A regional rehabilitation service fits working people who have lost the left arm above the elbow. Gardeners, joiners and smallholders want to return to manual work. They need an unpowered above-elbow work prosthesis, with a natural-looking hand for going out and tools for carrying, writing, gripping small work, guiding a spade or rake, pushing a wood plane and holding tool handles.

The wearer sets everything with the sound right hand, and changes tools many times a day. Tools must also fit across the forearm, so that a plane can be pushed along it. The arm meets sweat, rain, soil and sawdust, and there is nowhere to charge anything. Every stump is different and so is every forearm length. The clinic supplies a chest strap that helps to hold the arm on.

The service owns the arms and pays for their repair. Its own workshop must be able to replace worn or broken parts with hand tools.

| Need | Target or limit |
|---|---|
| Volume | 200 kits a year |
| Works cost of a kit | 2,500 euros at most |
| Mass of the arm without tool or hand | 800 g at most |
| Load carried at the tool's seat | 10 kg |
| Moment held at the elbow | 30 Nm |
| Twist held about the upper arm, and about the forearm | 10 Nm each |
| Pull on a tool in line with the forearm | 500 N |
| Elbow | bends 100° or more, held at positions 40° apart at most |
| Forearm rotation | all round, held at positions 90° apart at most |
| Upper-arm rotation | any angle, set with 70 N at most at the end of the bent forearm |
| Force to free elbow, wrist or tool | 40 N at most |
| End of stump to elbow axis | 80 mm at most |
| Elbow axis to tool's seat | 280 mm at most |
| Spade and rake shafts | up to 40 mm |
| Plane bodies | 45 to 65 mm wide |
| Pencils | 7 mm |

# The design

**What the work does to the arm**

Ten kilograms at the tool's seat, 253 mm from the elbow, gives 98 N x 0.253 m = 25 Nm. The required 30 Nm equals 100 N at 300 mm, so it also covers a load a little way out on a tool. I size the whole chain from tool to stump for it. The wearer has one free hand, so each setting must stay put when that hand lets go.

**Three axes, held in two ways**

The elbow could be held by friction. Two faces of a 22 mm disc, at a mean radius of 8 mm and a friction of 0.15, would need 30 / (2 x 0.15 x 0.008) = 12.5 kN of clamping. A toothed lock needs only a light spring, so elbow and wrist lock in steps.

Upper-arm rotation must stop at any angle and needs only 10 Nm. There friction wins, and that moment needs no second latch.

**Fitting the elbow under the stump**

Only 80 mm is allowed between stump and elbow axis, so the lock and the turntable share one space. The elbow head, in 42CrMo4, has two ears below and a 14 mm spigot above. The lock bolt slides in the head and its spring lies inside the spigot. Spigot and nut end below a 3 mm floor cap and a 4 mm pad, whose top is 72 mm from the axis. If the spigot alone took 30 Nm, it would see 30,000 / 262 mm³ = 115 MPa at its root.

**The elbow lock**

A toughened sector with five notches, 30° apart, belongs to the forearm. The tooth meets it at a radius of about 12.8 mm, so 30 Nm puts 2.3 kN on the bolt. Its flanks taper 6° a side. This lets the tooth seat itself, and the slope of 0.105 is slight enough for friction to help hold it.

A lever turns a half-cut cross shaft that lifts the bolt. A second flat holds it out, with the tooth 0.3 mm clear of the sector, so the hand can leave the lever and move the forearm. A pin in a vee, drawn in by five small disc springs, keeps the lever in its locked place.

Two bronze discs of 22 mm carry the joint. Two 4 mm pins at 7.5 mm radius pass the moment to the fork, at 30 / (2 x 0.0075) = 2.0 kN each. Separate stops on fork, head and strap end the travel half a degree beyond the last notches, so the tooth is never the stop.

**The turntable and the soft socket**

Three nested pairs of disc springs press two phenolic linings with 2,720 N. At a friction of 0.25 they hold 2 x 0.25 x 2,720 x 0.0107 = 14.6 Nm. The wearer then needs 14.6 / 0.253 = 58 N at the end of the bent forearm.

That clamping puts 2,720 / 250 mm² = 11 MPa on the linings all the time. Nylon would creep under it, so the linings are bonded to a steel neck hub and to the 4 mm S355 stirrup that is welded on it. The stirrup spreads the load up two sides of the socket through resin and four copper rivets.

**A socket for one person**

Moulds make no sense when each socket fits one stump. Hand lamination over a cast could give a stiffer shell, but it puts skilled handwork into every arm. I choose PA12 sintered from the wearer's measured shape, which serves the cost limit. The plain wall is 2.2 mm. Nylon is flexible, so the brim is rolled inward to about 15 mm at the armpit, where the wings bend most. Two studs take the chest strap.

**Forearm and wrist**

The forearm is a 20 x 1.5 mm tube of aluminium 6061-T6, sawn to the wearer's length and pinned at both ends. At its bored ends 30 Nm gives 30,000 / 346 mm³ = 87 MPa, and the alloy yields at about 240 MPa. At the wrist a single pin passes the twist to the tube: 10 Nm puts 10 / (2 x 0.0093) = 540 N on each of its holes, or 100 MPa. Stainless steel would stand sweat, soil and knocks without a coating, but would weigh 94 g instead of 32 g. So the tube is anodised once it is bored and drilled, and sealing paste keeps sweat out from between its bored end and the bronze bush.

At the wrist a sprung collar holds a 3 mm pin in one of three slots across a bronze bush, which gives six positions. At 10 Nm each side of the pin carries about 670 N, or 76 MPa over its projected area. The slots have flat sides, so the real contact is narrower.

**Changing tools with one hand**

A threaded shank would need about ten turns and would stop at any angle. A plain 10 mm shank with a groove and a cross pin pushes in and latches. The pin takes twist in notches at the mouth, and a case-hardened pawl drops into the groove. The pawl's pivot lies in line with its catch, so a pull does not open it. At 500 N the catch bears on about 1.5 mm², or some 340 MPa, hence the hardened tooth and the toughened shank.

A second socket crosses the first where the groove lies, so the same pawl serves both. A button frees the tool and a plunger pushes it out of the in-line socket by about 3.5 mm. A thumb screw takes up play.

All six tools and the hand use this shank interface, so tools can be repaired or added singly. The hand is a soft PVC cover over foam, with soft wires for posing the fingers.

The plane holder is a bent steel cradle with a clamp screw at one side. A sharp-edged plane body would rest on the cradle's 4 mm inside bend and could not lie flat, so a 4 mm packing plate is welded on the floor. It is 38 mm wide, to clear both the bend and the clamp's foot, and has two holes through which the deck's rivets are set.

**Making 200 a year**

Round steel pieces are turned, and milled where needed. Sheet pieces are laser-cut and bent. Neither route needs its own press tools, which serves the cost limit. Disc springs, dowels, spring pins, clips, rivets, the spigot bush and standard screws and nuts are bought. The coil springs are wound from stainless wire. There are no cables or hoses.

**Assembly and repair**

Bolt, sector and discs go into the head first, then the cam shaft, strap and fork. The hub is welded to the stirrup and faced before its linings go on. The friction is set before the socket is bonded and riveted over it. Later the nut is reached by lifting out pad and cap. The pawl's pin lies in a through hole under the saddle, so pawl and spring can be changed with a punch and a screwdriver.

**Check against the brief**

- Volume, 200 a year: not shown. The processes suit small runs, but the machine and bench hours for 200 kits have to be worked out against the makers' capacity.
- Cost: not costed; parts and labour have to be priced against the 2,500 euros before release. The printed socket, shared shank, sheet parts and bought parts serve it.
- Mass: missed. I estimate about 855 g. With a stainless tube it would be 915 g, so the aluminium one is the first saving, but not enough alone. Where receiver, fork and head can shed the other 55 g has to be worked out.
- 10 kg at the seat and 30 Nm at the elbow: to be tested. The metal sections worked out above have margin. I estimate 16 to 19 MPa in the nylon brim, whose wings give several millimetres, and a load left on for days would make it creep. The test must also repeat the load, for fatigue in brim and tube; if the brim cracks or stays bent, it must be thickened.
- Upper-arm twist, 10 Nm: to be tested; 14.6 Nm new and an estimated 10.3 Nm fully worn. Both are for dry linings, so the joint must be tried wet too, and shielded if it then holds less than 10 Nm. The full 10 kg can turn this joint when the bent arm is raised some 35° sideways, or 25° once the linings are worn. The wearer's instructions have such loads carried with the upper arm hanging, where their weight does not twist it.
- Forearm twist, 10 Nm: to be tested, for dents in the bush's flat-sided slots.
- Pull, 500 N: to be tested at the pawl, both new and worn by many tool changes, and at the strap studs, whose hold in the nylon is still to be calculated. This rating is for the in-line socket only; I limit strokes in the cross socket to 200 N.
- Elbow: met, 120° in 30° steps.
- Forearm rotation: met, all round in 60° steps.
- Upper-arm setting: any angle, 58 N calculated; to be tested with the real linings.
- Freeing forces: to be tested. I expect 25 N at the unloaded elbow's lever, 14 N at the collar and 11 N at the button.
- Stump to elbow: met, 72 mm.
- Elbow to tool's seat: met, 253 mm.
- Shafts: met, the ring's bore is 47 mm.
- Planes: to be tested. The clamp spans 44 to 67 mm. The cradle's inside bend ends 4 mm from the floor and the packing plate is 4 mm thick, so a sharp-edged body clears the bend and lies flat.
- Pencils: met, the hole is 8 mm.
- Repair with hand tools: partly met. Latch, locks, springs and forearm tube come apart with punch, keys, spanners and screwdriver. Socket, stirrup and hub are joined for good and must be replaced as one. Will the service accept that as one spare?

The joints have no seals, so dirt means cleaning and fresh grease, but never grease on the turntable's linings. Bolt, sector, pawl and most of each tool are only blackened, so they need oil against rain and sweat; if they rust in a trial all the same, they must be plated. A light tool may slide right out of a level socket when released. The wearer is taught to keep the fingers round the tool while the thumb presses the button; this reach has to be tried with every tool, in both sockets.

**Slipping loads and an arm too heavy**

The model that follows still lacks the last saving of 55 g, and that holds up the arm's release. The rules for heavy loads and for releasing tools are printed on a card in every kit, and no arm goes out without it.

design.py (build123d, millimetres) builds the pieces and their assembly, and ends with product, the parts list, where each made piece names the folder of its shop programs. Part 1 of 3:

FILE: design.py
"""Above-elbow work prosthesis for a left arm, with its cosmetic hand and six tools.

Pieces of the arm are drawn with z along the arm toward the shoulder, x along the elbow's axis and the front at -y.
Pieces of a tool are drawn with z along its shank. Turned outlines are lists of (diameter, z), with the radius of an arc as a third number.
"""

import functools
import math

from build123d import *


ARM_HEIGHT = 48
EDGE = 0.5  # usual chamfer
RUN = 0.05  # play of a running fit, off the shaft
TIGHT = 0.03  # interference of a press fit, before any knurl
DOWEL_TIGHT = 0.02  # how far a dowel's hole is reamed under size
PITCH = {3: 0.5, 4: 0.7, 5: 0.8, 6: 1, 8: 1.25, 10: 1.5}  # ISO 261 coarse threads
RELIEF = {4: (2.9, 1.3), 6: (4.5, 1.6), 8: (6, 2)}  # thread reliefs: diameter, width
ON_BASE = (Align.CENTER, Align.CENTER, Align.MIN)
ON_TOP = (Align.CENTER, Align.CENTER, Align.MAX)

# Socket: z from the elbow's axis; rows are z, inner side, outer side, half depth
SOCKET_ROWS = [(40, -14.5, 14.5, 14.5), (44, -15, 15, 15), (50, -16, 17, 16), (57, -18, 23, 21), (70, -22, 33, 29), (80, -26, 37, 33), (86, -28, 39, 35), (100, -32, 42, 38), (108, -37, 42, 39), (116, -48, 43, 40),
               (135, -68, 43, 43), (160, -90, 44, 46), (184, -105, 45, 48), (205, -114, 42, 47), (223, -118, 34, 45), (241, -118, 21, 40), (259, -112, 3, 33),
               (275, -100, -14, 24), (287, -84, -28, 14), (293, -70, -40, 6)]
BRIM = [(-43, 111), (-35, 117), (-32, 128), (-36, 146), (-45, 167), (-53, 187), (-55, 205), (-53, 224), (-45, 246), (-34, 270), (-22, 289)]  # trim line: x, z
SOCKET_WALL, SOCKET_FLOOR, SOCKET_BOWL = 2.2, 65, 80  # plain wall; z of the cap's seat; z where the thick bowl ends
# The brim is rolled inward to a bead, thickest at the armpit, where the wings bend: what it adds to the wall at each point of the trim line, and its reach
BEAD, BEAD_W, STUD_PAD = [4, 10, 13, 12, 7, 4, 2.5, 1.4, 1, 0.8, 0.8], 14, 0.8
BOWL_ROWS = [(75.5, -21, 30, 28), (72.5, -18.5, 23, 23), (71, -15, 15, 15)]  # the bowl's inside
BACK_WING, BRIM_R = 4, 1  # how much further the brim runs in at the back; its edges are rounded
NUT_WELL_D = 26  # way to the friction nut
CAP_T, CAP_PLAY, PAD_D, PAD_T, PAD_SQUEEZE = 3, 0.5, 32, 4, 1  # a rigid cap shuts it, under a closed-cell pad that is pushed in
STUDS = [(-9, 183, -1), (-10, 240, 1)]  # for the harness: x, z, side
SWELL_D, SWELL_TOP_D, SWELL_H, SWELL_FOOT, SWELL_R = 32, 12, 2.5, 5.5, 25  # the wall swells under each stud
STUD_BASE_D, STUD_BASE_T, STUD_NECK_D, STUD_NECK_L, STUD_HEAD_D, STUD_H, STUD_THREAD = 10, 2, 5, 3, 7, 9, 4
STUD_SLOT_W, STUD_SLOT_DEPTH = 1.2, 1.5
STUD_NUT_D, STUD_FLANGE_D, STUD_FLANGE_T = 7, 16, 1.2  # flush with the inside
GLUE = 0.2  # gap for resin round what lies in the socket's wall

# Splint
SPLINT_TURN = 22  # of the splint's plane about the arm
STIRRUP_T, STIRRUP_W, STIRRUP_TIP_W, STIRRUP_R, STIRRUP_FLAT, STIRRUP_SPLAY, STIRRUP_LEG = 4, 18, 13, 7.5, 11, 29, 44
RIVET_D, RIVET_HOLE, RIVET_SINK_D, RIVET_HEAD_D, RIVET_HEAD_T, RIVET_WALL, RIVET_AT = 4, 4.1, 7, 9, 1.2, 8.5, (28, 39)
COVER_T, COVER_FOOT = 1.6, 30  # the cover lies flush in the raised strip, and runs on so many degrees round the bend
STRIP_H, STRIP_DEPTH, STRIP_R = 5.7, 24, 1.5  # over and under the leg's inner face
STRIP_ROWS = [(0, 21.4, 24, 0), (18, 21, 38, 0), (45, 20, 46, 0), (48, 19, 45, 1.2), (51, 17, 44, 5), (60, 12, 34, 20)]  # along the leg: width at the top and at the buried foot, drop of the top
HUB_D, HUB_L, HUB_PILOT_D, HUB_WELD = 25, 8, 19, 2.5  # the weld lies flush in a chamfer of the rim
SEAT_D, SEAT_SKIM = 25.4, 0.3  # stirrup and pilot are faced as one for the upper lining
CORD_D, CORD_TURNS = 3, 3

# Turntable, axis A1
PLATE_L, PLATE_W, PLATE_T, PLATE_R = 42, 21.6, 2, 2  # its back edge stops the lever, well out from the cam shaft
KEY_D, PLATE_KEY, WASHER_KEY, KEY_PLAY = 17, 15, 12, 0.03  # two hexagons on the head: the plate is pressed on one, and the tab washer slides on the other
SPIGOT_D, SPIGOT_THREAD, SPIGOT_END, SLEEVE_D, SLEEVE_L = 14, 10, 64, 16, 12  # it runs in a wrapped bush to ISO 3547
THRUST_D, THRUST_BORE, THRUST_T, TAB_WASHER_T, WEAR = 25, 17.5, 1.5, 3, 0.6  # dry friction linings, and the room for their wear
# Three nested pairs in series, each disc pressed from 1.7: 2720 N on two linings of 10.7 mean radius give 14.6 Nm at a friction of 0.25, and 10.3 Nm when fully worn
DISC_SPRING, DISC_SPRING_PAIRS = (23, 10.2, 1, 1.15), 3  # outside, bore, thickness, fitted height

# Elbow, axis A2
HEAD_W, HEAD_DEPTH, HEAD_BAR, HEAD_TOP = 16, 22, 32, 28
EAR_R, EAR_GAP, EAR_FLOOR, EAR_FILLET = 13.8, 10.2, 14.2, 4.5  # the head's two ears lie under the strap and carry the journals
JOURNAL_D, JOURNAL_T, JOURNAL_PILOT_D, JOURNAL_PILOT_L = 22, 3, 8, 4
STOP_ANGLE, STOP_FROM, STOP_TO, HEEL_ANGLE, HEEL_FILLET, SHOULDER_Y = 26, 18.6, 24, 8, 3.1, 5.5  # heels on the fork meet shoulders at the back of the head
OVERTRAVEL = 0.5  # degrees from each end notch to its stop
STRAP_T, STRAP_W, STRAP_R, STRAP_GAP, STRAP_END, STRAP_SCREW, STRAP_SCREW_Z, STRAP_SCREW_L = 2, 15.6, 3, 0.3, 27.7, 5, 22.5, 8
STRAP_STUD_IN, STRAP_STUD_PLAIN, STRAP_STUD_OUT = 5, 1.5, 5.5  # the stud jams on its plain middle, 1 clear of the bolt
CAM_Z, CAM_D, CAM_HEAD_D, CAM_END, CAM_THREAD, CAM_TAIL = 23, 6, 8, 22, 4, 5.8
CAM_FLAT_W, CAM_LASH, CAM_DETENT, LEVER_FREE = 11, 0.15, 2.45, 110  # half the shaft is cut away; a second flat, past centre, holds the bolt out
# A cross pin in the shaft sits in a vee in the head while the elbow is locked, and meets the plate if the lever is pushed the wrong way
DETENT_PIN_D, DETENT_PIN_L, DETENT_REACH, DETENT_ANGLE, DETENT_VEE, CAM_ROOM = 3, 8, 6.8, 57, 1, 0.3
# Five discs in series, each pressed from 0.6, draw the pin in with 110 to 205 N, so that it takes about 25 N at the ball to unlock
DETENT_SPRING, DETENT_DISCS = (8, 4.2, 0.4, 0.53), 5  # outside, bore, thickness, fitted height
LEVER_X, LEVER_D, LEVER_BALL, LEVER_L, LEVER_RISE, LEVER_SPLAY = 16.5, 8, 12, 37, 20, 5
LEVER_PEG_D, LEVER_SEAT = 5, 3
SECTOR_T, NOTCH_FLOOR, NOTCH_R, NOTCH_STEP, NOTCHES = 10, 10, 1.4, 30, 5
TOOTH_W, TOOTH_TIP, TOOTH_TAPER = 3, 11.8, 6  # the taper seats without play, and is too slight to ride out
BOLT_D, BOLT_NOSE_D, BOLT_SHOULDER, BOLT_TOP, BOLT_WINDOW = 10, 9, 14.2, 25.6, 6.2
BOLT_BORE_END, SPRING_BORE_D, PLUG_THREAD, PLUG_L = 28, 5, 6, 10
CENTRE_PIN_D, DRIVE_PIN_D, DRIVE_PIN_R, DRIVE_PIN_ANGLES = 5, 4, 7.5, (180, 300)  # fix sector and journals in the fork, flush with its cheeks
KEY_PIN_D, KEY_PIN_ANGLE, PIN_LEAD = 3, 240, 0.3  # keeps the holes of sector and journals in line while the fork goes on
FORK_W, FORK_GAP, FORK_R, FORK_BAR = 22, 16.2, 15.5, 40
FORK_FLAT, FORK_KNEE, FORK_FILLET, FORK_CONE, FORK_NECK_D, FORK_NECK = 7.2, 17, 8.5, (27, -21), 14, (-30, -33)

# Forearm and wrist, axis A3
TUBE_D, TUBE_WALL, TUBE_TOP, TUBE_END = 20, 1.5, -42, -185.5
TUBE_SEAT_D, TUBE_PIN_D, STEM_L, STEM_BORE, FORK_PINS, BUSH_PIN_Z = 17.3, 4, 26, 14, (-49, -61), -159.5
NECK_BORE, NECK_BORE_END = 9, -26  # the fork's neck is drilled for lightness
COLLAR_D, COLLAR_L, COLLAR_CONE, COLLAR_STEP, COLLAR_TOP_D, COLLAR_Z = 25, 10, 3, 0.6, 21, -196
CROWN_Z, CROWN_SLOTS, INDEX_Z, INDEX_PIN_D, INDEX_PIN_L, INDEX_TRAVEL = -193.5, 3, -191.5, 3, 24, 4.2
WRIST_STEM_D, WRIST_STEM_END, BUSH_TOP, BUSH_ROOM_D, WRIST_WASHER_T, WRIST_SCREW, WRIST_THREAD_L = 12, -172, -154, 14, 2, 6, 10
WRIST_TURN = 30

# Receiver: z from its mouth
MOUTH_Z = -253
RECEIVER_D, RECEIVER_NECK_D, RECEIVER_FLATS, RECEIVER_HEAD_L = 22, 18, 16, 41
SOCKET_DEPTH, EJECTOR_D, EJECTOR_BORE_END, INDEX_BORE_END = 21, 5, 44, 47
SLOT_W, MOUTH_NOTCH, CROSS_Z, CROSS_SLOT = 3.1, 3.7, 11, 3.3
THUMB_Z, THUMB_THREAD, THUMB_L, THUMB_COLLAR_D, THUMB_COLLAR_L, THUMB_HEAD_D, THUMB_HEAD_L, THUMB_TRAVEL = 12, 6, 8, 8, 3, 11, 6, 2
THUMB_TIP_D, THUMB_TIP_L = 4.8, 1.2  # the flat tip lies along the crest of a shank in either socket, and reaches past its groove
THUMB_RIBS, THUMB_RIB_DEPTH = 24, 0.3
SADDLE_T, SADDLE_R, SADDLE_WEB, SADDLE_EDGE, SADDLE_Z, SADDLE_TAB, SADDLE_HOLLOW = 1.5, 2, -17.5, 6.5, (25, 41), (-6, 19.5), 1
SADDLE_SCREW, SADDLE_SCREW_L, SADDLE_SCREW_Z, STOP_PIN_D, STOP_PIN_L, STOP_PIN_Z = 4, 6, 36, 2.5, 20, 24
EJECTOR_NOSE, EJECTOR_L, EJECTOR_TRAVEL = 16.2, 13, 4.3
LEAF_T, LEAF_W, LEAF_R, LEAF_Z, LEAF_KNEE, LEAF_FREE = 0.4, 8, 3, (3, 40), 15, 5  # at the back; it pushes a tool out of the second socket
PAWL_T, PAWL_NOSE_T, PAWL_PIVOT, PAWL_EYE, PAWL_SWING = 5, 2.5, (-4.5, 23), 1.9, 8  # the pivot lies in line with the catch, so that a pull does not open it
PAWL_PIN_D, PAWL_PIN_L = 2, 14  # its hole runs through, so that it can be driven out once the saddle is off
PAWL_TOOTH, PAWL_TIP, PAWL_LEAD, PAWL_ARM, PAWL_NOSE_END, PAWL_FILLET = (8.3, 10.7), -4.1, 0.6, (-6.2, -9.6), 13, 1.2
PAWL_HEEL, PAWL_BACK, PAWL_KNEES, PAWL_END = -9.5, -12, (22, 28), 36.5  # the tail's inner and outer face, and the z of its end
PAWL_SLOT, PAWL_FLOOR, PAWL_SPRING_Z, PAWL_SPRING_FLOOR, PAWL_SPRING_BORE = (5.5, 30.5, 39), -2, 34, -3.4, 4.2
BUTTON_Z, BUTTON_NECK_D, BUTTON_STEM_L, BUTTON_D, BUTTON_L = 33, 5, 8, 9, 4
BUTTON_STEM_D, BUTTON_TRAVEL = 4, 1.2  # the neck stops on the guide when the tooth is 0.7 clear
BUTTON_TIP_R, BUTTON_GROOVE_D, BUTTON_CLIP_D, BUTTON_CLIP_T = 4, 3.2, 7, 0.6  # the groove is for a DIN 6799 clip
GUIDE_D, GUIDE_L, GUIDE_PILOT_D = 8, 3.5, 6  # a bush inside the saddle, in which the button can only slide

# The shank that every tool has: turned to 9.95 and plated to 10 f9, for the receiver's 10 H9; z from its end
SHANK_D, SHANK_LEAD, GROOVE_D, GROOVE, CROSS_PIN_Z, CROSS_PIN_D, CROSS_PIN_L = 10, 1, 8, (9, 12), 18, 3, 20
SHANK_L, LONG_SHANK_L, PEG_D, PEG_L, PEG_PIN_D = 42, 62, 8, 10, 3

# Hook
HOOK_SHANK_L, FERRULE_D, FERRULE_L, ROD_D, ROD_SEAT, ROD_PIN_D = 38, 8, 6, 6, 16, 3
HOOK_BEND_Z, HOOK_R, HOOK_TAIL, SPUR_Z, SPUR_REACH, SPUR_R, SPUR_END = 86, 17.5, 10, 79, 21, 9, 100

# Slim holder for a pencil or a handle of 5 to 8 mm, with a flat finger
SLIM_W, SLIM_T, SLIM_L, SLIM_OFFSET, SLIM_HOLE_D, SLIM_HOLE = 16, 12, 32, 1, 8, (3, 23)
FINGER_T, FINGER_W, FINGER_L, FINGER_AT = 2, 9, 41, (-6, 12)

# Ring holder for a spade's or rake's shaft
BOSS_D, BOSS_L = 24, 12
YOKE_T, YOKE_W, YOKE_SPAN, YOKE_R, YOKE_REACH = 3, 20, 56, 10, 30
RING_D, RING_WALL, RING_W = 55, 4, 20
TRUNNION_D, TRUNNION_PEG_D, TRUNNION_HEAD_D, TRUNNION_HEAD_L = 7, 5, 11, 7

# Clamp screw of the plane holder and the handle clamp
CLAMP_THREAD, CLAMP_L, CLAMP_HEAD_D, CLAMP_HEAD_L, TOMMY_D, TOMMY_L = 8, 36, 14, 14, 4, 28
CLAMP_OUT = 12  # how far the screws stand out
TIP_D, TIP_L, TIP_GROOVE_D, TIP_GROOVE_W, TIP_GROOVE_AT = 6, 7, 4, 2.5, 3.2
FOOT_D, FOOT_L, FOOT_PIN_D, FOOT_PIN_L, FOOT_PIN_AT = 14, 9.8, 2, 12, 3.1  # the foot swivels on the screw's tip, and a pin in the groove keeps it on

# Hand vice: x, z from the shank's shoulder
VICE_T, VICE_HINGE, VICE_PIN_D, VICE_PIN_HEAD_D, VICE_GROOVE_D, VICE_SCREW_Z, VICE_RIVET_D, VICE_THROAT = 12, (30, -7), 6, 10, 5, 19, 4, 17
FIXED_JAW = [(-7, 0), (12, 0), (24, -13), (36, -13), (36, -2), (VICE_THROAT, 5), (VICE_THROAT, 62), (20, 66), (20, 112), (9, 112), (-5, 96), (-7, 40)]
JAW_PLATE = [(23, 27), (37, 27), (37, 50), (42, 56), (42, 92), (29, 113), (23, 113)]
JAW_RIVETS, JAW_OPENING, JAW_R = [(31, 33), (34, 88)], 8, 2
TEETH_AT, TEETH, TOOTH_PITCH, JAW_TOOTH_DEPTH, JAW_VEE_Z, JAW_VEE_DEPTH = 108, 9, 1.5, 0.5, 91, 2  # serrations, and a vee for round work
VICE_SCREW_L, VICE_HEAD_L, VICE_BAR_D, VICE_BAR_L = 44, 18, 5, 50
PIN_HEAD_T, PIN_TAIL, CLIP_T, CLIP_PLAY = 3, 2, 0.7, 0.05  # the groove is for a DIN 6799 clip
CARRIER_W, CARRIER_PLAY, CARRIER_WEB, CARRIER_X, CARRIER_Z, CARRIER_SLOT = 16, 0.4, 4, (21, 41), (-13, 46), (8.5, 12)
ROCKER_R, ROCKER_BLEND, VICE_WASHER = 13, 5, (16, 8.4, 1.6)  # the carrier's back rocks under a washer, so that the screw is only pulled at any opening

# Plane holder
CRADLE_L, CRADLE_W, CRADLE_H, CRADLE_T, CRADLE_R = 110, 82, 22, 2.5, 4  # takes planes 44 to 67 wide
PACKING_L, PACKING_W, PACKING_SHIFT = 100, 38, 15  # as thick as the cradle's bend is round; it lies clear of the bend and of the clamp's foot
DECK_L, DECK_W, DECK_T, DECK_R, DECK_SHIFT, DECK_RIVETS = 70, 56, 2, 10, 4, (52, 38)
POST_D, POST_H, POST_R, POST_AXIS, POST_FLAT, POST_SHIFT = 26, 32, 4, 23, 11.5, 12  # high enough for the receiver's knobs to clear
BLOCK_L, BLOCK_H, BLOCK_T, BLOCK_Z = 60, 14, 10, 9

# Handle clamp
FRAME_W, FRAME_L, FRAME_T, FRAME_WALL, FRAME_BRIDGE, FRAME_R, FRAME_CORNER, FRAME_VEE, FRAME_SHOULDER = 62, 72, 12, 10, 12, 14, 18, 18, 15

# Cosmetic hand: z from the wrist; rows are z, thumb side, far side, under, over, height of the widest line, fullness
HAND_ROWS = [(199, -54, 47, -35, 43, 4, 2.1), (183, -55, 47, -35, 42, 4, 2.1), (140, -52, 44, -33, 40, 3, 2.1), (102, -46, 41, -30, 36, 3, 2.1), (64, -40, 37, -26, 30, 2, 2.2),
             (30, -34, 34, -23, 25, 0, 2.3), (5, -33, 33, -22, 23, 0, 2.3), (-12, -36, 34, -22, 22, 0, 2.3), (-31, -44, 37, -24, 21, -2, 2.4), (-51, -50, 42, -24, 22, -3, 2.4),
             (-70, -44, 46, -18, 24, 1, 2.5), (-88, -35, 45, -8, 25, 7, 2.6), (-103, -29, 40, 0, 23, 10, 2.6)]
KNUCKLE_END = -119
# Stations of each digit: z, x, height, half width, half thickness; then the z of its tip
DIGITS = {
    "thumb": ([(-20, -20, -3, 9, 9), (-38, -30, -4, 14, 13), (-56, -39, -6, 16.5, 15), (-74, -45, -9, 14.5, 14), (-100, -48, -14, 11.5, 11), (-118, -47.5, -19, 11.5, 10.5), (-128, -48, -22.5, 10, 9)], -140),
    "index": ([(-62, -20, 7, 9, 8), (-95, -22, 12, 13, 12.5), (-114, -20.5, 12, 12, 11.5), (-142, -20, 6, 11.3, 10.5), (-161, -21.5, -7, 10.5, 9.5), (-173, -23.5, -19, 9.3, 8.5)], -185),
    "middle": ([(-62, 2, 9, 9, 8), (-97, 5, 14.5, 12.5, 12.5), (-116, 6.5, 14, 11, 11.5), (-143, 7, 8, 11, 10.5), (-163, 2.5, -6, 10, 9.5), (-176, -2, -19, 9, 8.5)], -188),
    "ring": ([(-62, 19, 7, 8, 8), (-95, 24, 12, 11, 11.5), (-115, 27, 10.5, 8.3, 10.5), (-139, 27.5, 3, 8.2, 9.5), (-156, 24, -10, 8, 9), (-167, 19.5, -21, 7.3, 8)], -177),
    "little": ([(-50, 27, 1, 8, 8), (-80, 36.5, 4, 11, 11), (-102, 41.5, 3, 8.3, 9.5), (-120, 43.3, -2, 6.6, 8.5), (-134, 43.3, -10, 6.4, 8), (-143, 42.5, -17, 6.1, 7.5)], -151),
}
NAILS = {"thumb": (-51.5, -129, 10, 14), "index": (-23.5, -177, 10, 9), "middle": (-2.5, -180, 10, 9), "ring": (19.5, -170, 8, 8), "little": (42.5, -144.5, 7, 7)}  # x, z, width, length
NAIL_T = 0.4
CREASES = {"wrist": (-2, -6), "thumb": (-104, -109), "index": (-144, -149), "middle": (-145, -150), "ring": (-139, -144), "little": (-120,)}  # z of the folds over each joint
CREASE_W, CREASE_DEPTH = 1.6, 0.3
SKIN, CORE_GAP = 1.5, 0.15
WEBS = [(-36.5, -3, -73.5, 7), (21, 11, -111, 5.5), (36.5, 7.5, -103.5, 4)]  # hollows behind the webs between the digits: x, height, z, radius
ANCHOR_D, ANCHOR_HUB_L, ANCHOR_STALK_D, ANCHOR_L, ANCHOR_PROUD = 20, 22, 14, 62, 10
ANCHOR_TURN = -WRIST_TURN  # of the shank, so that the receiver's knobs lie along the cuff's wide axis
ANCHOR_GROOVE_D, ANCHOR_GROOVE_W, ANCHOR_GROOVES = 10, 4, (26, 35, 44)
WIRE_D, WIRE_CIRCLE_R, WIRE_SEAT, WIRE_FREE, WIRE_BEND_R = 2, 4.2, 10, 8, 4  # soft wires, by which the digits are posed

# Coil springs: wire, outside, active coils, free length
LOCK_SPRING, INDEX_SPRING, EJECTOR_SPRING, PAWL_SPRING, VICE_SPRING = (0.9, 4.7, 22, 37.5), (0.6, 4.6, 9, 16), (0.6, 4.6, 11, 19.5), (0.5, 4, 5, 8.7), (1, 11, 7, 32)

HOOK_AT, SLIM_AT, RING_AT, VICE_AT, CRADLE_AT, FRAME_AT, HAND_AT = (-179, 5, 28), (-77, 118, 125), (-197, -134, 62), (-145, -200, 19), (-79, -39, 102), (-19, -118, -63), (94.5, -115, 90)

# Heights along the arm that follow from these
HUB_Z = HEAD_TOP + PLATE_T + THRUST_T
STIRRUP_Z = HUB_Z + HUB_L
TAB_WASHER_Z = STIRRUP_Z + STIRRUP_T - SEAT_SKIM + THRUST_T
DISC_SPRING_Z = TAB_WASHER_Z + TAB_WASHER_T
SPIGOT_SHOULDER = DISC_SPRING_Z - WEAR
DISC_PAIR_H = DISC_SPRING[2] + DISC_SPRING[3]
NUT_Z = DISC_SPRING_Z + DISC_SPRING_PAIRS * DISC_PAIR_H
TUBE_BORE = TUBE_D - 2 * TUBE_WALL
END_PLAY = 0.1


def section(z, x0, x1, under, over, mid, fullness):
    """An oval across z, from x0 to x1 at the height mid; height runs toward -y."""
    points = []
    for k in range(20):
        across, rise = math.sin(k * math.pi / 10), -math.cos(k * math.pi / 10)
        swell = (abs(across) ** fullness + abs(rise) ** fullness) ** (-1 / fullness)
        points.append((((x0 + x1) + (x1 - x0) * across * swell) / 2, -mid - rise * swell * (over - mid if rise > 0 else mid - under), z))
    return Wire(Edge.make_spline(points, periodic=True, parameters=list(range(21))))


def even(rows, count):
    """Rows at even steps, on curves that pass through the given ones and never overshoot them."""
    steps = [math.hypot(b[0] - a[0], max(abs(v - u) for u, v in zip(a[1:5], b[1:5]))) for a, b in zip(rows, rows[1:])]
    rates = [[(v - u) / h for u, v in zip(a, b)] for a, b, h in zip(rows, rows[1:], steps)]
    slopes = [rates[0], *([2 * p * q / (p + q) if p * q > 0 else 0 for p, q in zip(a, b)] for a, b in zip(rates, rates[1:])), rates[-1]]
    out = []
    for i in range(count):
        s, k = i * sum(steps) / (count - 1), 0
        while k < len(steps) - 1 and s > steps[k]:
            s, k = s - steps[k], k + 1
        t, h = s / steps[k], steps[k]
        out.append(tuple((1 + 2 * t) * (1 - t) ** 2 * a + t * (1 - t) ** 2 * h * p + t * t * (3 - 2 * t) * b + t * t * (t - 1) * h * q for a, b, p, q in zip(rows[k], rows[k + 1], slopes[k], slopes[k + 1])))
    return out


def slope(rows, k, column):
    before, after = rows[max(k - 1, 0)], rows[min(k + 1, len(rows) - 1)]
    return (after[column] - before[column]) / (after[0] - before[0])


def inset(rows, wall):
    """The rows of the room inside a wall."""
    return [(r[0], *(r[i] + wall * math.hypot(1, slope(rows, k, i)) * (1 if i % 2 else -1) for i in range(1, 5)), *r[5:]) for k, r in enumerate(rows)]


def domed(rows, tip, drift=(0, 0)):
    """The rows closed by a dome that ends at z = tip; drift is its lean in x and in height for each mm of z."""
    z, x0, x1, under, over, mid, fullness = rows[-1]
    out = list(rows)
    for f in (0.95, 0.85, 0.7, 0.5, 0.3, 0.12):
        run = (tip - z) * math.sqrt(1 - f * f)
        x, height = (x0 + x1) / 2 + drift[0] * run, mid + drift[1] * run
        out.append((z + run, x - (x1 - x0) * f / 2, x + (x1 - x0) * f / 2, height - (mid - under) * f, height + (over - mid) * f, height, fullness))
    return out


def sculpted(rows, count):
    return Solid.make_loft([section(*row) for row in even(rows, count)])


def half_section(outside, inside=None):
    """The sketch of a turned piece, from its outside and its bore; both run toward +z."""
    inside = inside or [(0, outside[0][1]), (0, outside[-1][1])]
    edges = []
    for line in (outside, inside):
        for a, b in zip(line, line[1:]):
            p, q = Vector(a[0] / 2, a[1]), Vector(b[0] / 2, b[1])
            if len(b) > 2:
                bulge = b[2] - math.copysign(math.sqrt(b[2] ** 2 - (q - p).length ** 2 / 4), b[2])
                edges.append(Edge.make_three_point_arc(p, (p + q) / 2 + (q - p).normalized().cross(Vector(0, 0, 1)) * bulge, q))
            else:
                edges.append(Edge.make_line(p, q))
    ends = [(outside[k], inside[k]) for k in (0, -1) if outside[k][:2] != inside[k][:2]]
    return Plane.XZ * Face(Wire(edges + [Edge.make_line((a[0] / 2, a[1]), (b[0] / 2, b[1])) for a, b in ends]))


def barrel(d, z0, z1, start=EDGE, end=EDGE):
    """The outline of a plain diameter with chamfered ends; negative chamfers open a bore's mouths."""
    return [(d - 2 * start, z0)] * bool(start) + [(d, z0 + abs(start)), (d, z1 - abs(end))] + [(d - 2 * end, z1)] * bool(end)


def groove(d, z0, z1, outer):
    """The sketch of a turned groove."""
    return half_section([(outer + 1, z0), (outer + 1, z1)], [(d, z0), (d, z1)])


def dome_radius(d, height):
    return (d * d / 4 + height * height) / (2 * height)


def sind(angle):
    return math.sin(math.radians(angle))


def cosd(angle):
    return math.cos(math.radians(angle))


def tand(angle):
    return math.tan(math.radians(angle))


def tangent(corner, radius, side, centre=(0, 0)):
    """Where a line from the corner touches a circle; side 1 is anticlockwise from the corner."""
    x, y = corner[0] - centre[0], corner[1] - centre[1]
    angle = math.atan2(y, x) + side * math.acos(radius / math.hypot(x, y))
    return centre[0] + radius * math.cos(angle), centre[1] + radius * math.sin(angle)


def across_x(z, y=0):
    """A place whose own z runs along +x."""
    return Pos(0, y, z) * Rot(0, 90, 0)


def across_y(z, x=0):
    """A place whose own z runs to the front."""
    return Pos(x, 0, z) * Rot(90, 0, 0)


def channel(width, depth, t, radius):
    """The sketch of a U with that inside width: the web's inside lies on y = 0 and the legs rise to depth."""
    with BuildSketch(mode=Mode.PRIVATE) as u:
        with Locations((0, -t)):
            RectangleRounded(width + 2 * t, 2 * (depth + t + radius), radius + t, align=(Align.CENTER, Align.MIN))
        RectangleRounded(width, 2 * (depth + radius), radius, align=(Align.CENTER, Align.MIN), mode=Mode.SUBTRACT)
        split(bisect_by=Plane.XZ.offset(-depth), keep=Keep.TOP)
    return u.sketch


# ---------------------------------------------------------------- cosmetic hand
def digit_rows(name, wall=0):
    stations, tip = DIGITS[name]
    rows = []
    for k, (z, x, height, wide, thick) in enumerate(stations):
        half, deep = (wide - wall) * math.hypot(1, slope(stations, k, 1)), (thick - wall) * math.hypot(1, slope(stations, k, 2))
        rows.append((z, x - half, x + half, height - deep, height + deep, height, 2.15))
    last = len(stations) - 1
    return domed(rows, tip + wall, (slope(stations, last, 1) / 2, slope(stations, last, 2) / 2))


def palm_rows(wall=0, beyond=0):
    rows = inset(HAND_ROWS, wall)
    return domed([(rows[0][0] + beyond, *rows[0][1:]), *rows[1:]], KNUCKLE_END + wall)


@functools.cache
def hand_body(wall=0, beyond=0):
    """The hand with its cuff as one solid, less a wall; the cuff runs on by beyond."""
    body = sculpted(palm_rows(wall, beyond), 60)
    for name in DIGITS:
        body = body.fuse(sculpted(digit_rows(name, wall), 30))
    return body.solid()


def nail(name):
    x, z, width, length = NAILS[name]
    with BuildPart(mode=Mode.PRIVATE) as plate:
        with BuildSketch(Plane.XZ.offset(DIGITS[name][0][-1][2] - 1)):
            with Locations((x, z)):
                RectangleRounded(width, length, 0.4 * min(width, length))
        extrude(amount=ARM_HEIGHT)
        add(sculpted(digit_rows(name, -NAIL_T), 30), mode=Mode.INTERSECT)
    return plate.part


def crease(name, z):
    """A shallow vee over the back of the wrist or of a digit."""
    fine = even(digit_rows(name) if name in DIGITS else palm_rows(), 800)
    rows = [min(fine, key=lambda row: abs(row[0] - z - step)) for step in (-CREASE_W, 0, CREASE_W)]
    with BuildPart(mode=Mode.PRIVATE) as fold:
        add(Solid.make_loft([section(*row) for row in inset(rows, -2 * CREASE_DEPTH)], ruled=True))
        add(Solid.make_loft([section(*inset(rows, CREASE_DEPTH if k == 1 else -CREASE_DEPTH)[k]) for k in range(3)], ruled=True), mode=Mode.SUBTRACT)
        split(bisect_by=Plane.XZ.offset((rows[1][4] + rows[1][5]) / 2))
    return fold.part


@functools.cache
def hand_outside(beyond=0):
    return hand_body(0, beyond).fuse(*[nail(name) for name in NAILS]).cut(*[crease(name, z) for name, folds in CREASES.items() for z in folds]).solid()


def make_hand_cover():
    with BuildPart() as cover:
        add(hand_outside())
        add(hand_body(SKIN, 1), mode=Mode.SUBTRACT)
        for x, height, z, radius in WEBS:
            with Locations((x, -height, z)):
                Sphere(radius, mode=Mode.SUBTRACT)
    return cover.part


# ---------------------------------------------------------------- socket
def socket_rows(rows=SOCKET_ROWS):
    return [(z, x0, x1, -half, half, 0, 2.1) for z, x0, x1, half in rows]


def stump_rows():
    """The room for the stump, from the top down."""
    rows = [r for r in inset(socket_rows()[:-1], SOCKET_WALL) if r[0] >= SOCKET_BOWL]
    return [*rows[::-1], *socket_rows(BOWL_ROWS)]


BEAD_LINE = [*even([(z, x, t) for (x, z), t in zip(BRIM, BEAD)], 100), *[(z, x, STUD_PAD) for x, z, side in STUDS]]


def stump_section(row):
    """A section of that room, drawn in by the brim's bead and by the pads under the studs."""
    oval, points = section(*row).edge(), []
    for k in range(40):
        at, inward = oval @ (k / 40), (oval % (k / 40)).cross(Vector(0, 0, 1))
        points.append(at + inward * max(t * math.exp(-(math.hypot(at.X - x, at.Z - z) / BEAD_W) ** 2) for z, x, t in BEAD_LINE))
    return Wire(Edge.make_spline(points, periodic=True, parameters=list(range(41))))


@functools.cache
def socket_shell():
    return sculpted(socket_rows(), 56)


def stud_seats():
    """Where the studs stand on their swellings, square to the wall."""
    seats = []
    for x, z, side in STUDS:
        at, normal = max(socket_shell().find_intersection_points(Axis((x, 0, z), (0, side, 0))), key=lambda hit: side * hit[0].Y)
        seats.append(Plane(at + normal * SWELL_H, normal.cross(Vector(0, 0, 1)), normal).location)
    return seats


# The front leg of the stirrup: z runs up its inner face, and -y points out
LEG = Pos(0, -STIRRUP_FLAT - STIRRUP_R * cosd(STIRRUP_SPLAY), STIRRUP_T + STIRRUP_R * (1 - sind(STIRRUP_SPLAY))) * Rot(STIRRUP_SPLAY, 0, 0)
SPLINT = Pos(0, 0, STIRRUP_Z) * Rot(0, 0, SPLINT_TURN)
LEGS = [SPLINT * Rot(0, 0, turn) * LEG for turn in (0, 180)]
RIVET_GRIP = STIRRUP_T + RIVET_WALL - RIVET_HEAD_T
STUD_GRIP = SWELL_H + SOCKET_WALL + STUD_PAD - STUD_FLANGE_T


def raised_strip():
    """The ridge that a leg lies in; its flanks and its top run out into the bowl."""
    with BuildPart(mode=Mode.PRIVATE) as strip:
        for z, top, foot, drop in STRIP_ROWS:
            with BuildSketch(Plane.XY.offset(z)) as across:
                Polygon((-foot / 2, STRIP_DEPTH), (-top / 2, drop - STRIP_H), (top / 2, drop - STRIP_H), (foot / 2, STRIP_DEPTH), align=None)
                fillet(across.vertices().group_by(Axis.Y)[0], STRIP_R)
        loft(ruled=True)
    return strip.part


def bend_room():
    """The notch in the neck through which a leg's bend passes."""
    with BuildPart(mode=Mode.PRIVATE) as room:
        with BuildSketch():
            with Locations((0, GLUE)):
                Rectangle(STIRRUP_W + 2 * GLUE, 2 * STRIP_H, align=(Align.CENTER, Align.MAX))
        revolve(axis=Axis((0, STIRRUP_R, 0), (1, 0, 0)), revolution_arc=90)
    return room.part


def stump_room():
    """It has a flat along each leg, in which the rivets' heads lie flush."""
    with BuildPart(mode=Mode.PRIVATE) as room:
        add(Solid.make_loft([stump_section(row) for row in even(stump_rows(), 70)]))
        with Locations(*[leg * Pos(0, RIVET_WALL, 0) for leg in LEGS]):
            Box(2 * STIRRUP_LEG, STRIP_DEPTH, 2 * STIRRUP_LEG, align=(Align.CENTER, Align.MAX, Align.MIN), mode=Mode.SUBTRACT)
    return room.part


def trim(shift):
    """What the brim takes off; shift moves its middle further in."""
    line = [(x - shift * (1 < k < 6), z) for k, (x, z) in enumerate(BRIM)]
    with BuildSketch(Plane.XZ, mode=Mode.PRIVATE) as waste:
        with BuildLine():
            Spline(*line)
            Polyline(line[-1], (line[-1][0], 310), (-150, 310), (-150, line[0][1]), line[0])
        make_face()
    return waste.sketch


def make_socket():
    seats = stud_seats()
    with BuildPart() as socket:
        add(socket_shell())
        with Locations(*LEGS):
            add(bend_room(), mode=Mode.SUBTRACT)
            add(raised_strip())
        with Locations(*seats):
            add(Solid.revolve(half_section([(SWELL_D, -SWELL_FOOT), (SWELL_TOP_D, 0, -SWELL_R)]), 360, Axis.Z))
        with BuildSketch(*[Plane(leg * across_y(0)) for leg in LEGS]):
            offset(stirrup_leg(), GLUE, kind=Kind.INTERSECTION)
        extrude(amount=2 * STRIP_H, mode=Mode.SUBTRACT)
        add(stump_room(), mode=Mode.SUBTRACT)
        loft([trim(0).moved(Pos(0, -ARM_HEIGHT - 2)), trim(BACK_WING).moved(Pos(0, ARM_HEIGHT + 2))], ruled=True, mode=Mode.SUBTRACT)
        fillet(socket.faces(Select.LAST).sort_by(SortBy.AREA)[0].edges(), BRIM_R)
        Cylinder(NUT_WELL_D / 2, SOCKET_FLOOR, align=ON_BASE, mode=Mode.SUBTRACT)
        with Locations((0, 0, SOCKET_FLOOR)):
            Cylinder(PAD_D / 2, 3 * PAD_T, align=ON_BASE, mode=Mode.SUBTRACT)
        with Locations(*[leg * across_y(z) * Pos(0, 0, STIRRUP_T - RIVET_GRIP) for leg in LEGS for z in RIVET_AT]):
            Cylinder(RIVET_D / 2 + GLUE, RIVET_GRIP, align=ON_BASE, mode=Mode.SUBTRACT)
            Cylinder(RIVET_HEAD_D / 2 + GLUE, RIVET_WALL, align=ON_TOP, mode=Mode.SUBTRACT)
        with Locations(*[seat * Pos(0, 0, -STUD_GRIP) for seat in seats]):
            Cylinder(STUD_NUT_D / 2 + GLUE, 2 * STUD_GRIP, align=ON_BASE, mode=Mode.SUBTRACT)
            Cylinder(STUD_FLANGE_D / 2 + GLUE, STUD_GRIP, align=ON_TOP, mode=Mode.SUBTRACT)
    return socket.part


def make_splint_cover():
    with BuildPart() as cover:
        with BuildSketch(Plane.XZ.offset(STRIP_H)):
            add(stirrup_leg())
        extrude(amount=-COVER_T)
        with BuildSketch():
            with Locations((0, COVER_T / 2 - STRIP_H)):
                Rectangle(STIRRUP_W, COVER_T)
        revolve(axis=Axis((0, STIRRUP_R, 0), (1, 0, 0)), revolution_arc=COVER_FOOT)
    return cover.part


def make_floor_cap():
    with BuildPart() as cap:
        revolve(half_section(barrel(PAD_D - CAP_PLAY, 0, CAP_T)), Axis.Z)
    return cap.part


def make_end_pad():
    with BuildPart() as pad:
        Cylinder((PAD_D + PAD_SQUEEZE) / 2, PAD_T, align=ON_BASE)
    return pad.part


STUD_THREAD_L = STUD_GRIP + STUD_FLANGE_T - 0.3
STUD_OUTLINE = [*barrel(STUD_THREAD, -STUD_THREAD_L, 0, EDGE, 0), *barrel(STUD_BASE_D, 0, STUD_BASE_T, 0, EDGE), (STUD_HEAD_D, STUD_BASE_T), (STUD_HEAD_D, STUD_H - 2), (STUD_HEAD_D - 4, STUD_H, 2)]


def relief(d, shoulder, way=-1):
    """The groove at the end of a thread; way points from the shoulder to the thread."""
    return groove(RELIEF[d][0], *sorted((shoulder, shoulder + way * RELIEF[d][1])), d)


def make_harness_stud():
    with BuildPart() as stud:
        revolve(half_section(STUD_OUTLINE), Axis.Z)
        revolve(groove(STUD_NECK_D, STUD_BASE_T, STUD_BASE_T + STUD_NECK_L, STUD_HEAD_D), Axis.Z, mode=Mode.SUBTRACT)
        revolve(relief(STUD_THREAD, 0), Axis.Z, mode=Mode.SUBTRACT)
        with Locations((0, 0, STUD_H)):  # for a screwdriver
            Box(STUD_BASE_D, STUD_SLOT_W, STUD_SLOT_DEPTH, align=ON_TOP, mode=Mode.SUBTRACT)
    return stud.part


STUD_NUT_OUTLINE = [*barrel(STUD_FLANGE_D, -STUD_FLANGE_T, 0, 0.3, 0), *barrel(STUD_NUT_D, 0, STUD_GRIP - END_PLAY, 0, 0.3)]


def make_stud_nut():
    with BuildPart() as body:
        revolve(half_section(STUD_NUT_OUTLINE), Axis.Z)
        Hole(STUD_THREAD / 2)
    return body.part


def drilled(d, depth):
    """The outline of a hole from z = 0, with the drill's point."""
    return [(d, 0), (d, depth), (0, depth + 0.3 * d)]


# ---------------------------------------------------------------- splint and turntable
def stirrup_base():
    with BuildSketch(mode=Mode.PRIVATE) as base:
        Circle(HUB_D / 2)
        Rectangle(HUB_D, 2 * STIRRUP_FLAT, mode=Mode.INTERSECT)
        Rectangle(STIRRUP_W, 2 * STIRRUP_FLAT)
    return base.sketch


RIVET_SEATS = [Rot(0, 0, turn) * LEG * across_y(z) * Pos(0, 0, STIRRUP_T) for turn in (0, 180) for z in RIVET_AT]


def make_stirrup():
    with BuildPart() as stirrup:
        extrude(stirrup_base(), amount=STIRRUP_T)
        for side in (-1, 1):
            with BuildSketch(Plane.XZ.offset(-side * STIRRUP_FLAT)):
                Rectangle(STIRRUP_W, STIRRUP_T, align=(Align.CENTER, Align.MIN))
            revolve(axis=Axis((0, side * STIRRUP_FLAT, STIRRUP_T + STIRRUP_R), (side, 0, 0)), revolution_arc=90 - STIRRUP_SPLAY)
        with BuildSketch(*[Plane(Rot(0, 0, turn) * LEG * across_y(0)) for turn in (0, 180)]):
            add(stirrup_leg())
        extrude(amount=STIRRUP_T)
        Hole(HUB_PILOT_D / 2)
        with Locations((0, 0, STIRRUP_T - SEAT_SKIM)):
            Cylinder(SEAT_D / 2, STIRRUP_T, align=ON_BASE, mode=Mode.SUBTRACT)
        with Locations(*RIVET_SEATS):
            CounterSinkHole(RIVET_HOLE / 2, RIVET_SINK_D / 2, STIRRUP_T + 1, 90)
    return stirrup.part


def stirrup_leg():
    with BuildSketch(mode=Mode.PRIVATE) as leg:
        Polygon((-STIRRUP_W / 2, 0), (STIRRUP_W / 2, 0), (STIRRUP_TIP_W / 2, STIRRUP_LEG), (-STIRRUP_TIP_W / 2, STIRRUP_LEG), align=None)
        fillet(leg.vertices().group_by(Axis.Y)[-1], 3)
    return leg.sketch


HUB_TOP = HUB_L + STIRRUP_T - SEAT_SKIM
HUB_OUTLINE = [*barrel(HUB_D, 0, HUB_L, 0.2, HUB_WELD), *barrel(HUB_PILOT_D - 2 * RUN, HUB_L, HUB_TOP, 0, 0)]
HUB_BORE = barrel(SLEEVE_D, 0, HUB_TOP, -0.3, 0)


def make_neck_hub():
    with BuildPart() as hub:
        revolve(half_section(HUB_OUTLINE, HUB_BORE), Axis.Z)
    return hub.part


def make_neck_cord():
    with BuildPart() as cord:
        with BuildSketch(Plane.XZ):
            with Locations(((HUB_D + CORD_D) / 2, HUB_L - CORD_TURNS * CORD_D / 2)), GridLocations(0, CORD_D - 0.1, 1, CORD_TURNS):
                Circle(CORD_D / 2)
        revolve(axis=Axis.Z)
    return cord.part


def washer(outside, bore, t):
    with BuildPart() as ring:
        Cylinder(outside / 2, t, align=ON_BASE)
        Hole(bore / 2)
    return ring.part


def make_thrust_washer():
    return washer(THRUST_D, THRUST_BORE, THRUST_T)


def hexagon(flats):
    """Two of its flats face along x."""
    with BuildSketch(mode=Mode.PRIVATE) as key:
        RegularPolygon(flats / 2, 6, major_radius=False, rotation=30)
    return key.sketch


def make_tab_washer():
    with BuildPart() as tab:
        with BuildSketch():
            Circle(THRUST_D / 2)
            add(hexagon(WASHER_KEY + KEY_PLAY), mode=Mode.SUBTRACT)
        extrude(amount=TAB_WASHER_T)
    return tab.part


def plate_blank():
    with BuildSketch(mode=Mode.PRIVATE) as blank:
        RectangleRounded(PLATE_L, PLATE_W, PLATE_R)
        Circle(THRUST_D / 2)  # the lining bears all round
    return blank.sketch


def make_turntable_plate():
    with BuildPart() as plate:
        with BuildSketch():
            add(plate_blank())
            add(hexagon(PLATE_KEY - TIGHT), mode=Mode.SUBTRACT)
        extrude(amount=PLATE_T)
    return plate.part


def disc_springs(spring, count=1):
    """Discs in series, as fitted; the first stands on its rim, and each meets the next on a narrow land."""
    outside, bore, t, height = spring
    rim, eye, land = outside / 2, bore / 2, 0.1
    with BuildPart() as stack:
        for k in range(count):
            with BuildSketch(Plane.XZ * Pos(0, (k + k % 2) * height) * Rot(180 * k, 0, 0)):
                Polygon((rim - land, 0), (rim, 0), (rim, t), (eye + land, height), (eye, height), (eye, height - t), align=None)
        revolve(axis=Axis.Z)
    return stack.part


# ---------------------------------------------------------------- elbow
KEY_TOP = HEAD_TOP + PLATE_T - END_PLAY
SPIGOT_OUTLINE = [(KEY_D, HEAD_TOP), (KEY_D, KEY_TOP), *barrel(SPIGOT_D - RUN, KEY_TOP, SPIGOT_SHOULDER, 0, 0.3), *barrel(SPIGOT_THREAD, SPIGOT_SHOULDER, SPIGOT_END, 0, 1)]
SPRING_SEAT = SPIGOT_END - PLUG_L
PLUG_THREAD_END = SPRING_SEAT - 2 * PITCH[PLUG_THREAD]

HEAD_BORE = [(BOLT_D, EAR_FLOOR), (BOLT_D, BOLT_BORE_END), (SPRING_BORE_D, BOLT_BORE_END + 0.3 * (BOLT_D - SPRING_BORE_D)), (SPRING_BORE_D, PLUG_THREAD_END), (PLUG_THREAD, PLUG_THREAD_END), (PLUG_THREAD, SPIGOT_END)]
KEYS = [(PLATE_KEY, HEAD_TOP, KEY_TOP), (WASHER_KEY, TAB_WASHER_Z - WEAR, SPIGOT_SHOULDER)]  # across flats, and z of the ends
# Pieces on the elbow's cross axes have their own z along it, x toward the shoulder and y to the front
CAM = across_x(CAM_Z) * Rot(0, 0, 180)
DETENT = Pos(0, 0, HEAD_W / 2) * Rot(0, 0, DETENT_ANGLE) * Rot(0, 90, 0)  # from the cam shaft's axis along the vee; its x points into the head
# A shoulder from the side, y and z; its third side is the stop
SHOULDER = [(SHOULDER_Y, HEAD_TOP), (SHOULDER_Y, STOP_FROM * cosd(STOP_ANGLE)), (STOP_FROM * sind(STOP_ANGLE), STOP_FROM * cosd(STOP_ANGLE)), (HEAD_DEPTH / 2, HEAD_DEPTH / 2 / tand(STOP_ANGLE)), (HEAD_DEPTH / 2, HEAD_TOP)]


def head_outline():
    """The head from the side, y across and z along it."""
    with BuildSketch(mode=Mode.PRIVATE) as side:
        Circle(EAR_R)
        Rectangle(HEAD_DEPTH, HEAD_TOP, align=(Align.CENTER, Align.MIN))
        fillet(side.vertices().filter_by(lambda v: 1 < v.Y < EAR_R), EAR_FILLET)
    return side.sketch


def make_elbow_head():
    with BuildPart() as head:
        extrude(Plane.YZ * head_outline(), amount=HEAD_W / 2, both=True)
        with BuildSketch(Plane.YZ):
            Polygon(*SHOULDER, align=None)
        extrude(amount=FORK_W / 2, both=True)
        revolve(half_section(SPIGOT_OUTLINE), Axis.Z)
        with Locations((0, 0, EAR_FLOOR)):
            Box(EAR_GAP, HEAD_BAR, HEAD_BAR, align=ON_TOP, mode=Mode.SUBTRACT)
        revolve(half_section(HEAD_BORE), Axis.Z, mode=Mode.SUBTRACT)
        with Locations(across_x(0)):
            Hole(JOURNAL_D / 2)
        with Locations(across_x(CAM_Z)):
            Hole(CAM_D / 2)
        with Locations(across_y(STRAP_SCREW_Z)):
            Hole(STRAP_SCREW / 2)
        with BuildSketch(Plane(CAM * DETENT)):
            RegularPolygon(DETENT_VEE, 4)
        extrude(amount=HEAD_DEPTH / 2 + DETENT_VEE, mode=Mode.SUBTRACT)
        for flats, low, high in KEYS:
            with BuildSketch(Plane.XY.offset(low)):
                Circle(KEY_D)
                add(hexagon(flats), mode=Mode.SUBTRACT)
            extrude(amount=high - low, mode=Mode.SUBTRACT)
    return head.part


# The strap guards the notches. It leaves the ears this far round from the head, runs straight for one thickness, and bends back to its tab
STRAP_WRAP_R = EAR_R + STRAP_GAP
STRAP_SWEEP = STRAP_WRAP_R + STRAP_T + STRAP_R
STRAP_LEAVES = math.degrees(math.asin((HEAD_DEPTH / 2 + STRAP_T + STRAP_R) / math.hypot(STRAP_SWEEP, STRAP_T)) + math.atan2(STRAP_T, STRAP_SWEEP))
STRAP_TAB_Z = STRAP_SWEEP * cosd(STRAP_LEAVES) + STRAP_T * sind(STRAP_LEAVES)


def strap_tab():
    straight = STRAP_END - STRAP_W / 2 - STRAP_TAB_Z
    with BuildSketch(mode=Mode.PRIVATE) as tab:
        Rectangle(STRAP_W, straight, align=(Align.CENTER, Align.MIN))
        with Locations((0, straight)):
            Circle(STRAP_W / 2)
    return tab.sketch


STRAP_HOLE = STRAP_SCREW + 0.3


def make_elbow_strap():
    with BuildPart() as strap:
        with BuildSketch(Plane.YZ):
            with BuildLine():
                wrap = CenterArc((0, 0), STRAP_WRAP_R + STRAP_T / 2, -90, 180 - STRAP_LEAVES)
                straight = Line(wrap @ 1, wrap @ 1 + wrap % 1 * STRAP_T)
                JernArc(straight @ 1, straight % 1, STRAP_R + STRAP_T / 2, STRAP_LEAVES - 90)
            trace(line_width=STRAP_T)
        extrude(amount=STRAP_W / 2, both=True)
        with BuildSketch(Plane(across_y(STRAP_TAB_Z)).offset(-HEAD_DEPTH / 2)):
            add(strap_tab())
        extrude(amount=-STRAP_T)
        mirror(about=Plane.XZ)
        with Locations(across_y(STRAP_SCREW_Z)):
            Hole(STRAP_HOLE / 2)
    return strap.part


def make_strap_stud():
    with BuildPart() as stud:
        revolve(half_section(barrel(STRAP_SCREW, -STRAP_STUD_IN, STRAP_STUD_OUT)), Axis.Z)
    return stud.part


BOLT_OUTLINE = [*barrel(BOLT_NOSE_D, TOOTH_TIP, BOLT_SHOULDER, 0.3, 0), *barrel(BOLT_D - RUN, BOLT_SHOULDER, BOLT_TOP, 0, 1.5)]
BOLT_WINDOW_Z = CAM_Z + CAM_LASH - BOLT_WINDOW / 2
BOLT_LIFT = (CAM_D - RUN) / 2 - CAM_LASH
TOOTH_ROOT = TOOTH_W / 2 + (BOLT_SHOULDER - TOOTH_TIP) * tand(TOOTH_TAPER)


def make_lock_bolt():
    with BuildPart() as bolt:
        revolve(half_section(BOLT_OUTLINE), Axis.Z)
        with Locations(*[Rot(0, 0, turn) * Pos(0, TOOTH_ROOT, BOLT_SHOULDER) * Rot(-TOOTH_TAPER, 0, 0) for turn in (0, 180)]):
            Box(BOLT_D, BOLT_D, BOLT_D, align=(Align.CENTER, Align.MIN, Align.MAX), mode=Mode.SUBTRACT)
        with Locations((0, 0, BOLT_WINDOW_Z)):
            Box(BOLT_D, BOLT_WINDOW, BOLT_WINDOW, mode=Mode.SUBTRACT)
    return bolt.part


CAM_ENDS = (CAM_ROOM - HEAD_W / 2, CAM_ROOM + HEAD_W / 2)  # neither shoulder bears, so that the pin is free to seat
CAM_OUTLINE = [*barrel(CAM_THREAD, CAM_ENDS[0] - CAM_TAIL, CAM_ENDS[0], EDGE, 0), *barrel(CAM_D - RUN, *CAM_ENDS, 0.2, 0), *barrel(CAM_HEAD_D, CAM_ENDS[1], CAM_END, 0, EDGE)]
DETENT_LIFT = DETENT_PIN_D / 2 - math.sqrt(DETENT_PIN_D**2 / 4 - DETENT_VEE**2)  # how far the shaft rises as its pin leaves the vee
DETENT_PIN = DETENT * Pos(DETENT_LIFT - DETENT_PIN_D / 2, 0, 0)
DETENT_SPRING_L = DETENT_DISCS * DETENT_SPRING[3]
LEVER = Pos(0, 0, LEVER_X) * Rot(0, 0, 180 - LEVER_RISE) * Rot(0, 90 - LEVER_SPLAY, 0)
LEVER_SEAT_W = LEVER_D + 0.4
CAM_FLATS = [Rot(0, 0, turn) * Pos(x, 0, -DETENT_LIFT / 2) for turn, x in ((0, 0), (-LEVER_FREE, CAM_DETENT))]


def make_cam_shaft():
    with BuildPart() as shaft:
        revolve(half_section(CAM_OUTLINE), Axis.Z)
        with Locations(DETENT_PIN):
            Hole((DETENT_PIN_D - DOWEL_TIGHT) / 2)
        with Locations(*CAM_FLATS):
            Box(CAM_D, CAM_D, CAM_FLAT_W, align=(Align.MIN, Align.CENTER, Align.CENTER), mode=Mode.SUBTRACT)
        with Locations(LEVER * Pos(0, 0, LEVER_SEAT)):
            Box(LEVER_SEAT_W, CAM_HEAD_D, CAM_HEAD_D, align=ON_BASE, mode=Mode.SUBTRACT)
            Hole(LEVER_PEG_D / 2)
    return shaft.part


LEVER_NECK = LEVER_L - math.sqrt(LEVER_BALL**2 - LEVER_D**2) / 2
LEVER_OUTLINE = [*barrel(LEVER_PEG_D + TIGHT, -LEVER_SEAT, LEVER_SEAT, 0.4, 0), (LEVER_D, LEVER_SEAT), (LEVER_D, LEVER_NECK), (LEVER_BALL, LEVER_L, LEVER_BALL / 2), (0, LEVER_L + LEVER_BALL / 2, LEVER_BALL / 2)]


def make_lever():
    with BuildPart() as lever:  # the peg is knurled
        revolve(half_section(LEVER_OUTLINE), Axis.Z)
    return lever.part


DRIVE_PINS = [(DRIVE_PIN_R * cosd(a), DRIVE_PIN_R * sind(a)) for a in DRIVE_PIN_ANGLES]
KEY_PIN = (DRIVE_PIN_R * cosd(KEY_PIN_ANGLE), DRIVE_PIN_R * sind(KEY_PIN_ANGLE))
FLEXION = NOTCH_STEP * (NOTCHES - 1)


def notch():
    floor, mouth = [TOOTH_W / 2 + (r - TOOTH_TIP) * tand(TOOTH_TAPER) for r in (NOTCH_FLOOR, BOLT_SHOULDER)]
    with BuildSketch(mode=Mode.PRIVATE) as gap:
        Polygon((NOTCH_FLOOR, -floor), (BOLT_SHOULDER, -mouth), (BOLT_SHOULDER, mouth), (NOTCH_FLOOR, floor), align=None)
        fillet(gap.vertices().group_by(Axis.X)[0], NOTCH_R)
    return gap.sketch


def sector_outline():
    with BuildSketch(mode=Mode.PRIVATE) as outline:
        Circle(EAR_R)
        with PolarLocations(0, NOTCHES, 0, FLEXION, endpoint=True):
            add(notch(), mode=Mode.SUBTRACT)
    return outline.sketch


def make_lock_sector():
    with BuildPart() as sector:
        extrude(sector_outline(), amount=SECTOR_T)
        Hole(JOURNAL_PILOT_D / 2)
        with Locations(*DRIVE_PINS):
            Hole(DRIVE_PIN_D / 2)
        with Locations(KEY_PIN):
            Hole(KEY_PIN_D / 2)
    return sector.part


JOURNAL_OUTLINE = [*barrel(JOURNAL_PILOT_D - 2 * RUN, -JOURNAL_PILOT_L, 0, 0.3, 0), *barrel(JOURNAL_D - RUN, 0, JOURNAL_T, 0.3, 0.3)]


def make_journal_disc():
    with BuildPart() as disc:  # the holes are symmetric about the key pin, so one shape serves both sides
        revolve(half_section(JOURNAL_OUTLINE), Axis.Z)
        Hole(CENTRE_PIN_D / 2)
        with Locations(*DRIVE_PINS):
            Hole(DRIVE_PIN_D / 2)
        with Locations(KEY_PIN):
            Hole(KEY_PIN_D / 2)
    return disc.part


STEM_END = TUBE_TOP - STEM_L
FORK_OUTLINE = [*barrel(TUBE_SEAT_D - RUN, STEM_END, TUBE_TOP, 1, 0), (TUBE_D, TUBE_TOP), (TUBE_D, TUBE_TOP + 2), (FORK_NECK_D, FORK_NECK[1]), (FORK_NECK_D, FORK_NECK[0]), FORK_CONE]


FORK_BASE = (HEAD_DEPTH / 2 + STRAP_T - FORK_FLAT * cosd(FLEXION + OVERTRAVEL)) / sind(FLEXION + OVERTRAVEL)  # it meets the strap's tab at full flexion
HEEL = [(r * sind(a), r * cosd(a)) for r, a in ((FORK_R, STOP_ANGLE + OVERTRAVEL), (STOP_TO, STOP_ANGLE + OVERTRAVEL), (STOP_TO, STOP_ANGLE + HEEL_ANGLE))]
FORK_TOP = HEEL[1][1]
FORK_PIN_HOLES = [((0, 0), CENTRE_PIN_D), *[((-y, x), DRIVE_PIN_D) for x, y in DRIVE_PINS]]  # y and z, diameter


def cheek_outline():
    """The fork from the side, y across and z along it."""
    brow = tangent((FORK_FLAT, -FORK_KNEE), FORK_R, 1)
    with BuildSketch(mode=Mode.PRIVATE) as cheek:
        with BuildLine():
            side = FilletPolyline((FORK_FLAT, FORK_NECK[0]), (FORK_FLAT, -FORK_KNEE), brow, radius=FORK_FILLET)
            mirror(side, Plane.YZ)
            Line((FORK_FLAT, FORK_NECK[0]), (-FORK_FLAT, FORK_NECK[0]))
            back = Polyline(*HEEL, tangent(HEEL[2], FORK_R, -1))
            RadiusArc(back @ 1, brow, FORK_R)
            ThreePointArc(HEEL[0], (0, FORK_R), (-brow[0], brow[1]))
        make_face()
        fillet(cheek.vertices().sort_by_distance(HEEL[0])[0], HEEL_FILLET)
    return cheek.sketch


def make_fork():
    with BuildPart() as fork:
        extrude(Plane.YZ * cheek_outline(), amount=FORK_W / 2, both=True)
        revolve(half_section([*FORK_OUTLINE, (FORK_BAR, FORK_CONE[1]), (FORK_BAR, FORK_TOP + 1)]), Axis.Z, mode=Mode.INTERSECT)
        revolve(half_section(FORK_OUTLINE[:-1]), Axis.Z)
        with Locations((0, 0, -FORK_BASE)):
            Box(FORK_GAP, FORK_BAR, FORK_BASE + STOP_TO, align=ON_BASE, mode=Mode.SUBTRACT)
        for (y, z), d in FORK_PIN_HOLES:
            with Locations(Pos(-FORK_W / 2, y, z) * Rot(0, -90, 0)):
                CounterSinkHole(d / 2, d / 2 + PIN_LEAD, FORK_W, 90)
        for d, end in ((STEM_BORE, TUBE_TOP), (NECK_BORE, NECK_BORE_END)):
            revolve(Pos(0, 0, STEM_END) * half_section(drilled(d, end - STEM_END)), Axis.Z, mode=Mode.SUBTRACT)
        with Locations(*[across_x(z) for z in FORK_PINS]):
            Hole(TUBE_PIN_D / 2)
    return fork.part


# ---------------------------------------------------------------- forearm and wrist
TUBE_SEATS = [(TUBE_END, BUSH_TOP + 1), (STEM_END - 1, TUBE_TOP)]  # the ends are bored true for the stems


def make_forearm_tube():
    with BuildPart() as tube:
        with BuildSketch(Plane.XY.offset(TUBE_END)):
            Circle(TUBE_D / 2)
            Circle(TUBE_BORE / 2, mode=Mode.SUBTRACT)
        extrude(amount=TUBE_TOP - TUBE_END)
        for low, high in TUBE_SEATS:
            with Locations((0, 0, low)):
                Cylinder(TUBE_SEAT_D / 2, high - low, align=ON_BASE, mode=Mode.SUBTRACT)
        chamfer([end.inner_wires()[0].edge() for end in tube.faces().filter_by(Plane.XY).sort_by(SortBy.AREA)[-2:]], PIN_LEAD)
        with Locations(*[across_x(z) for z in (*FORK_PINS, BUSH_PIN_Z)]):
            Hole(TUBE_PIN_D / 2)
    return tube.part


NECK_D = RECEIVER_NECK_D - 2 * RUN
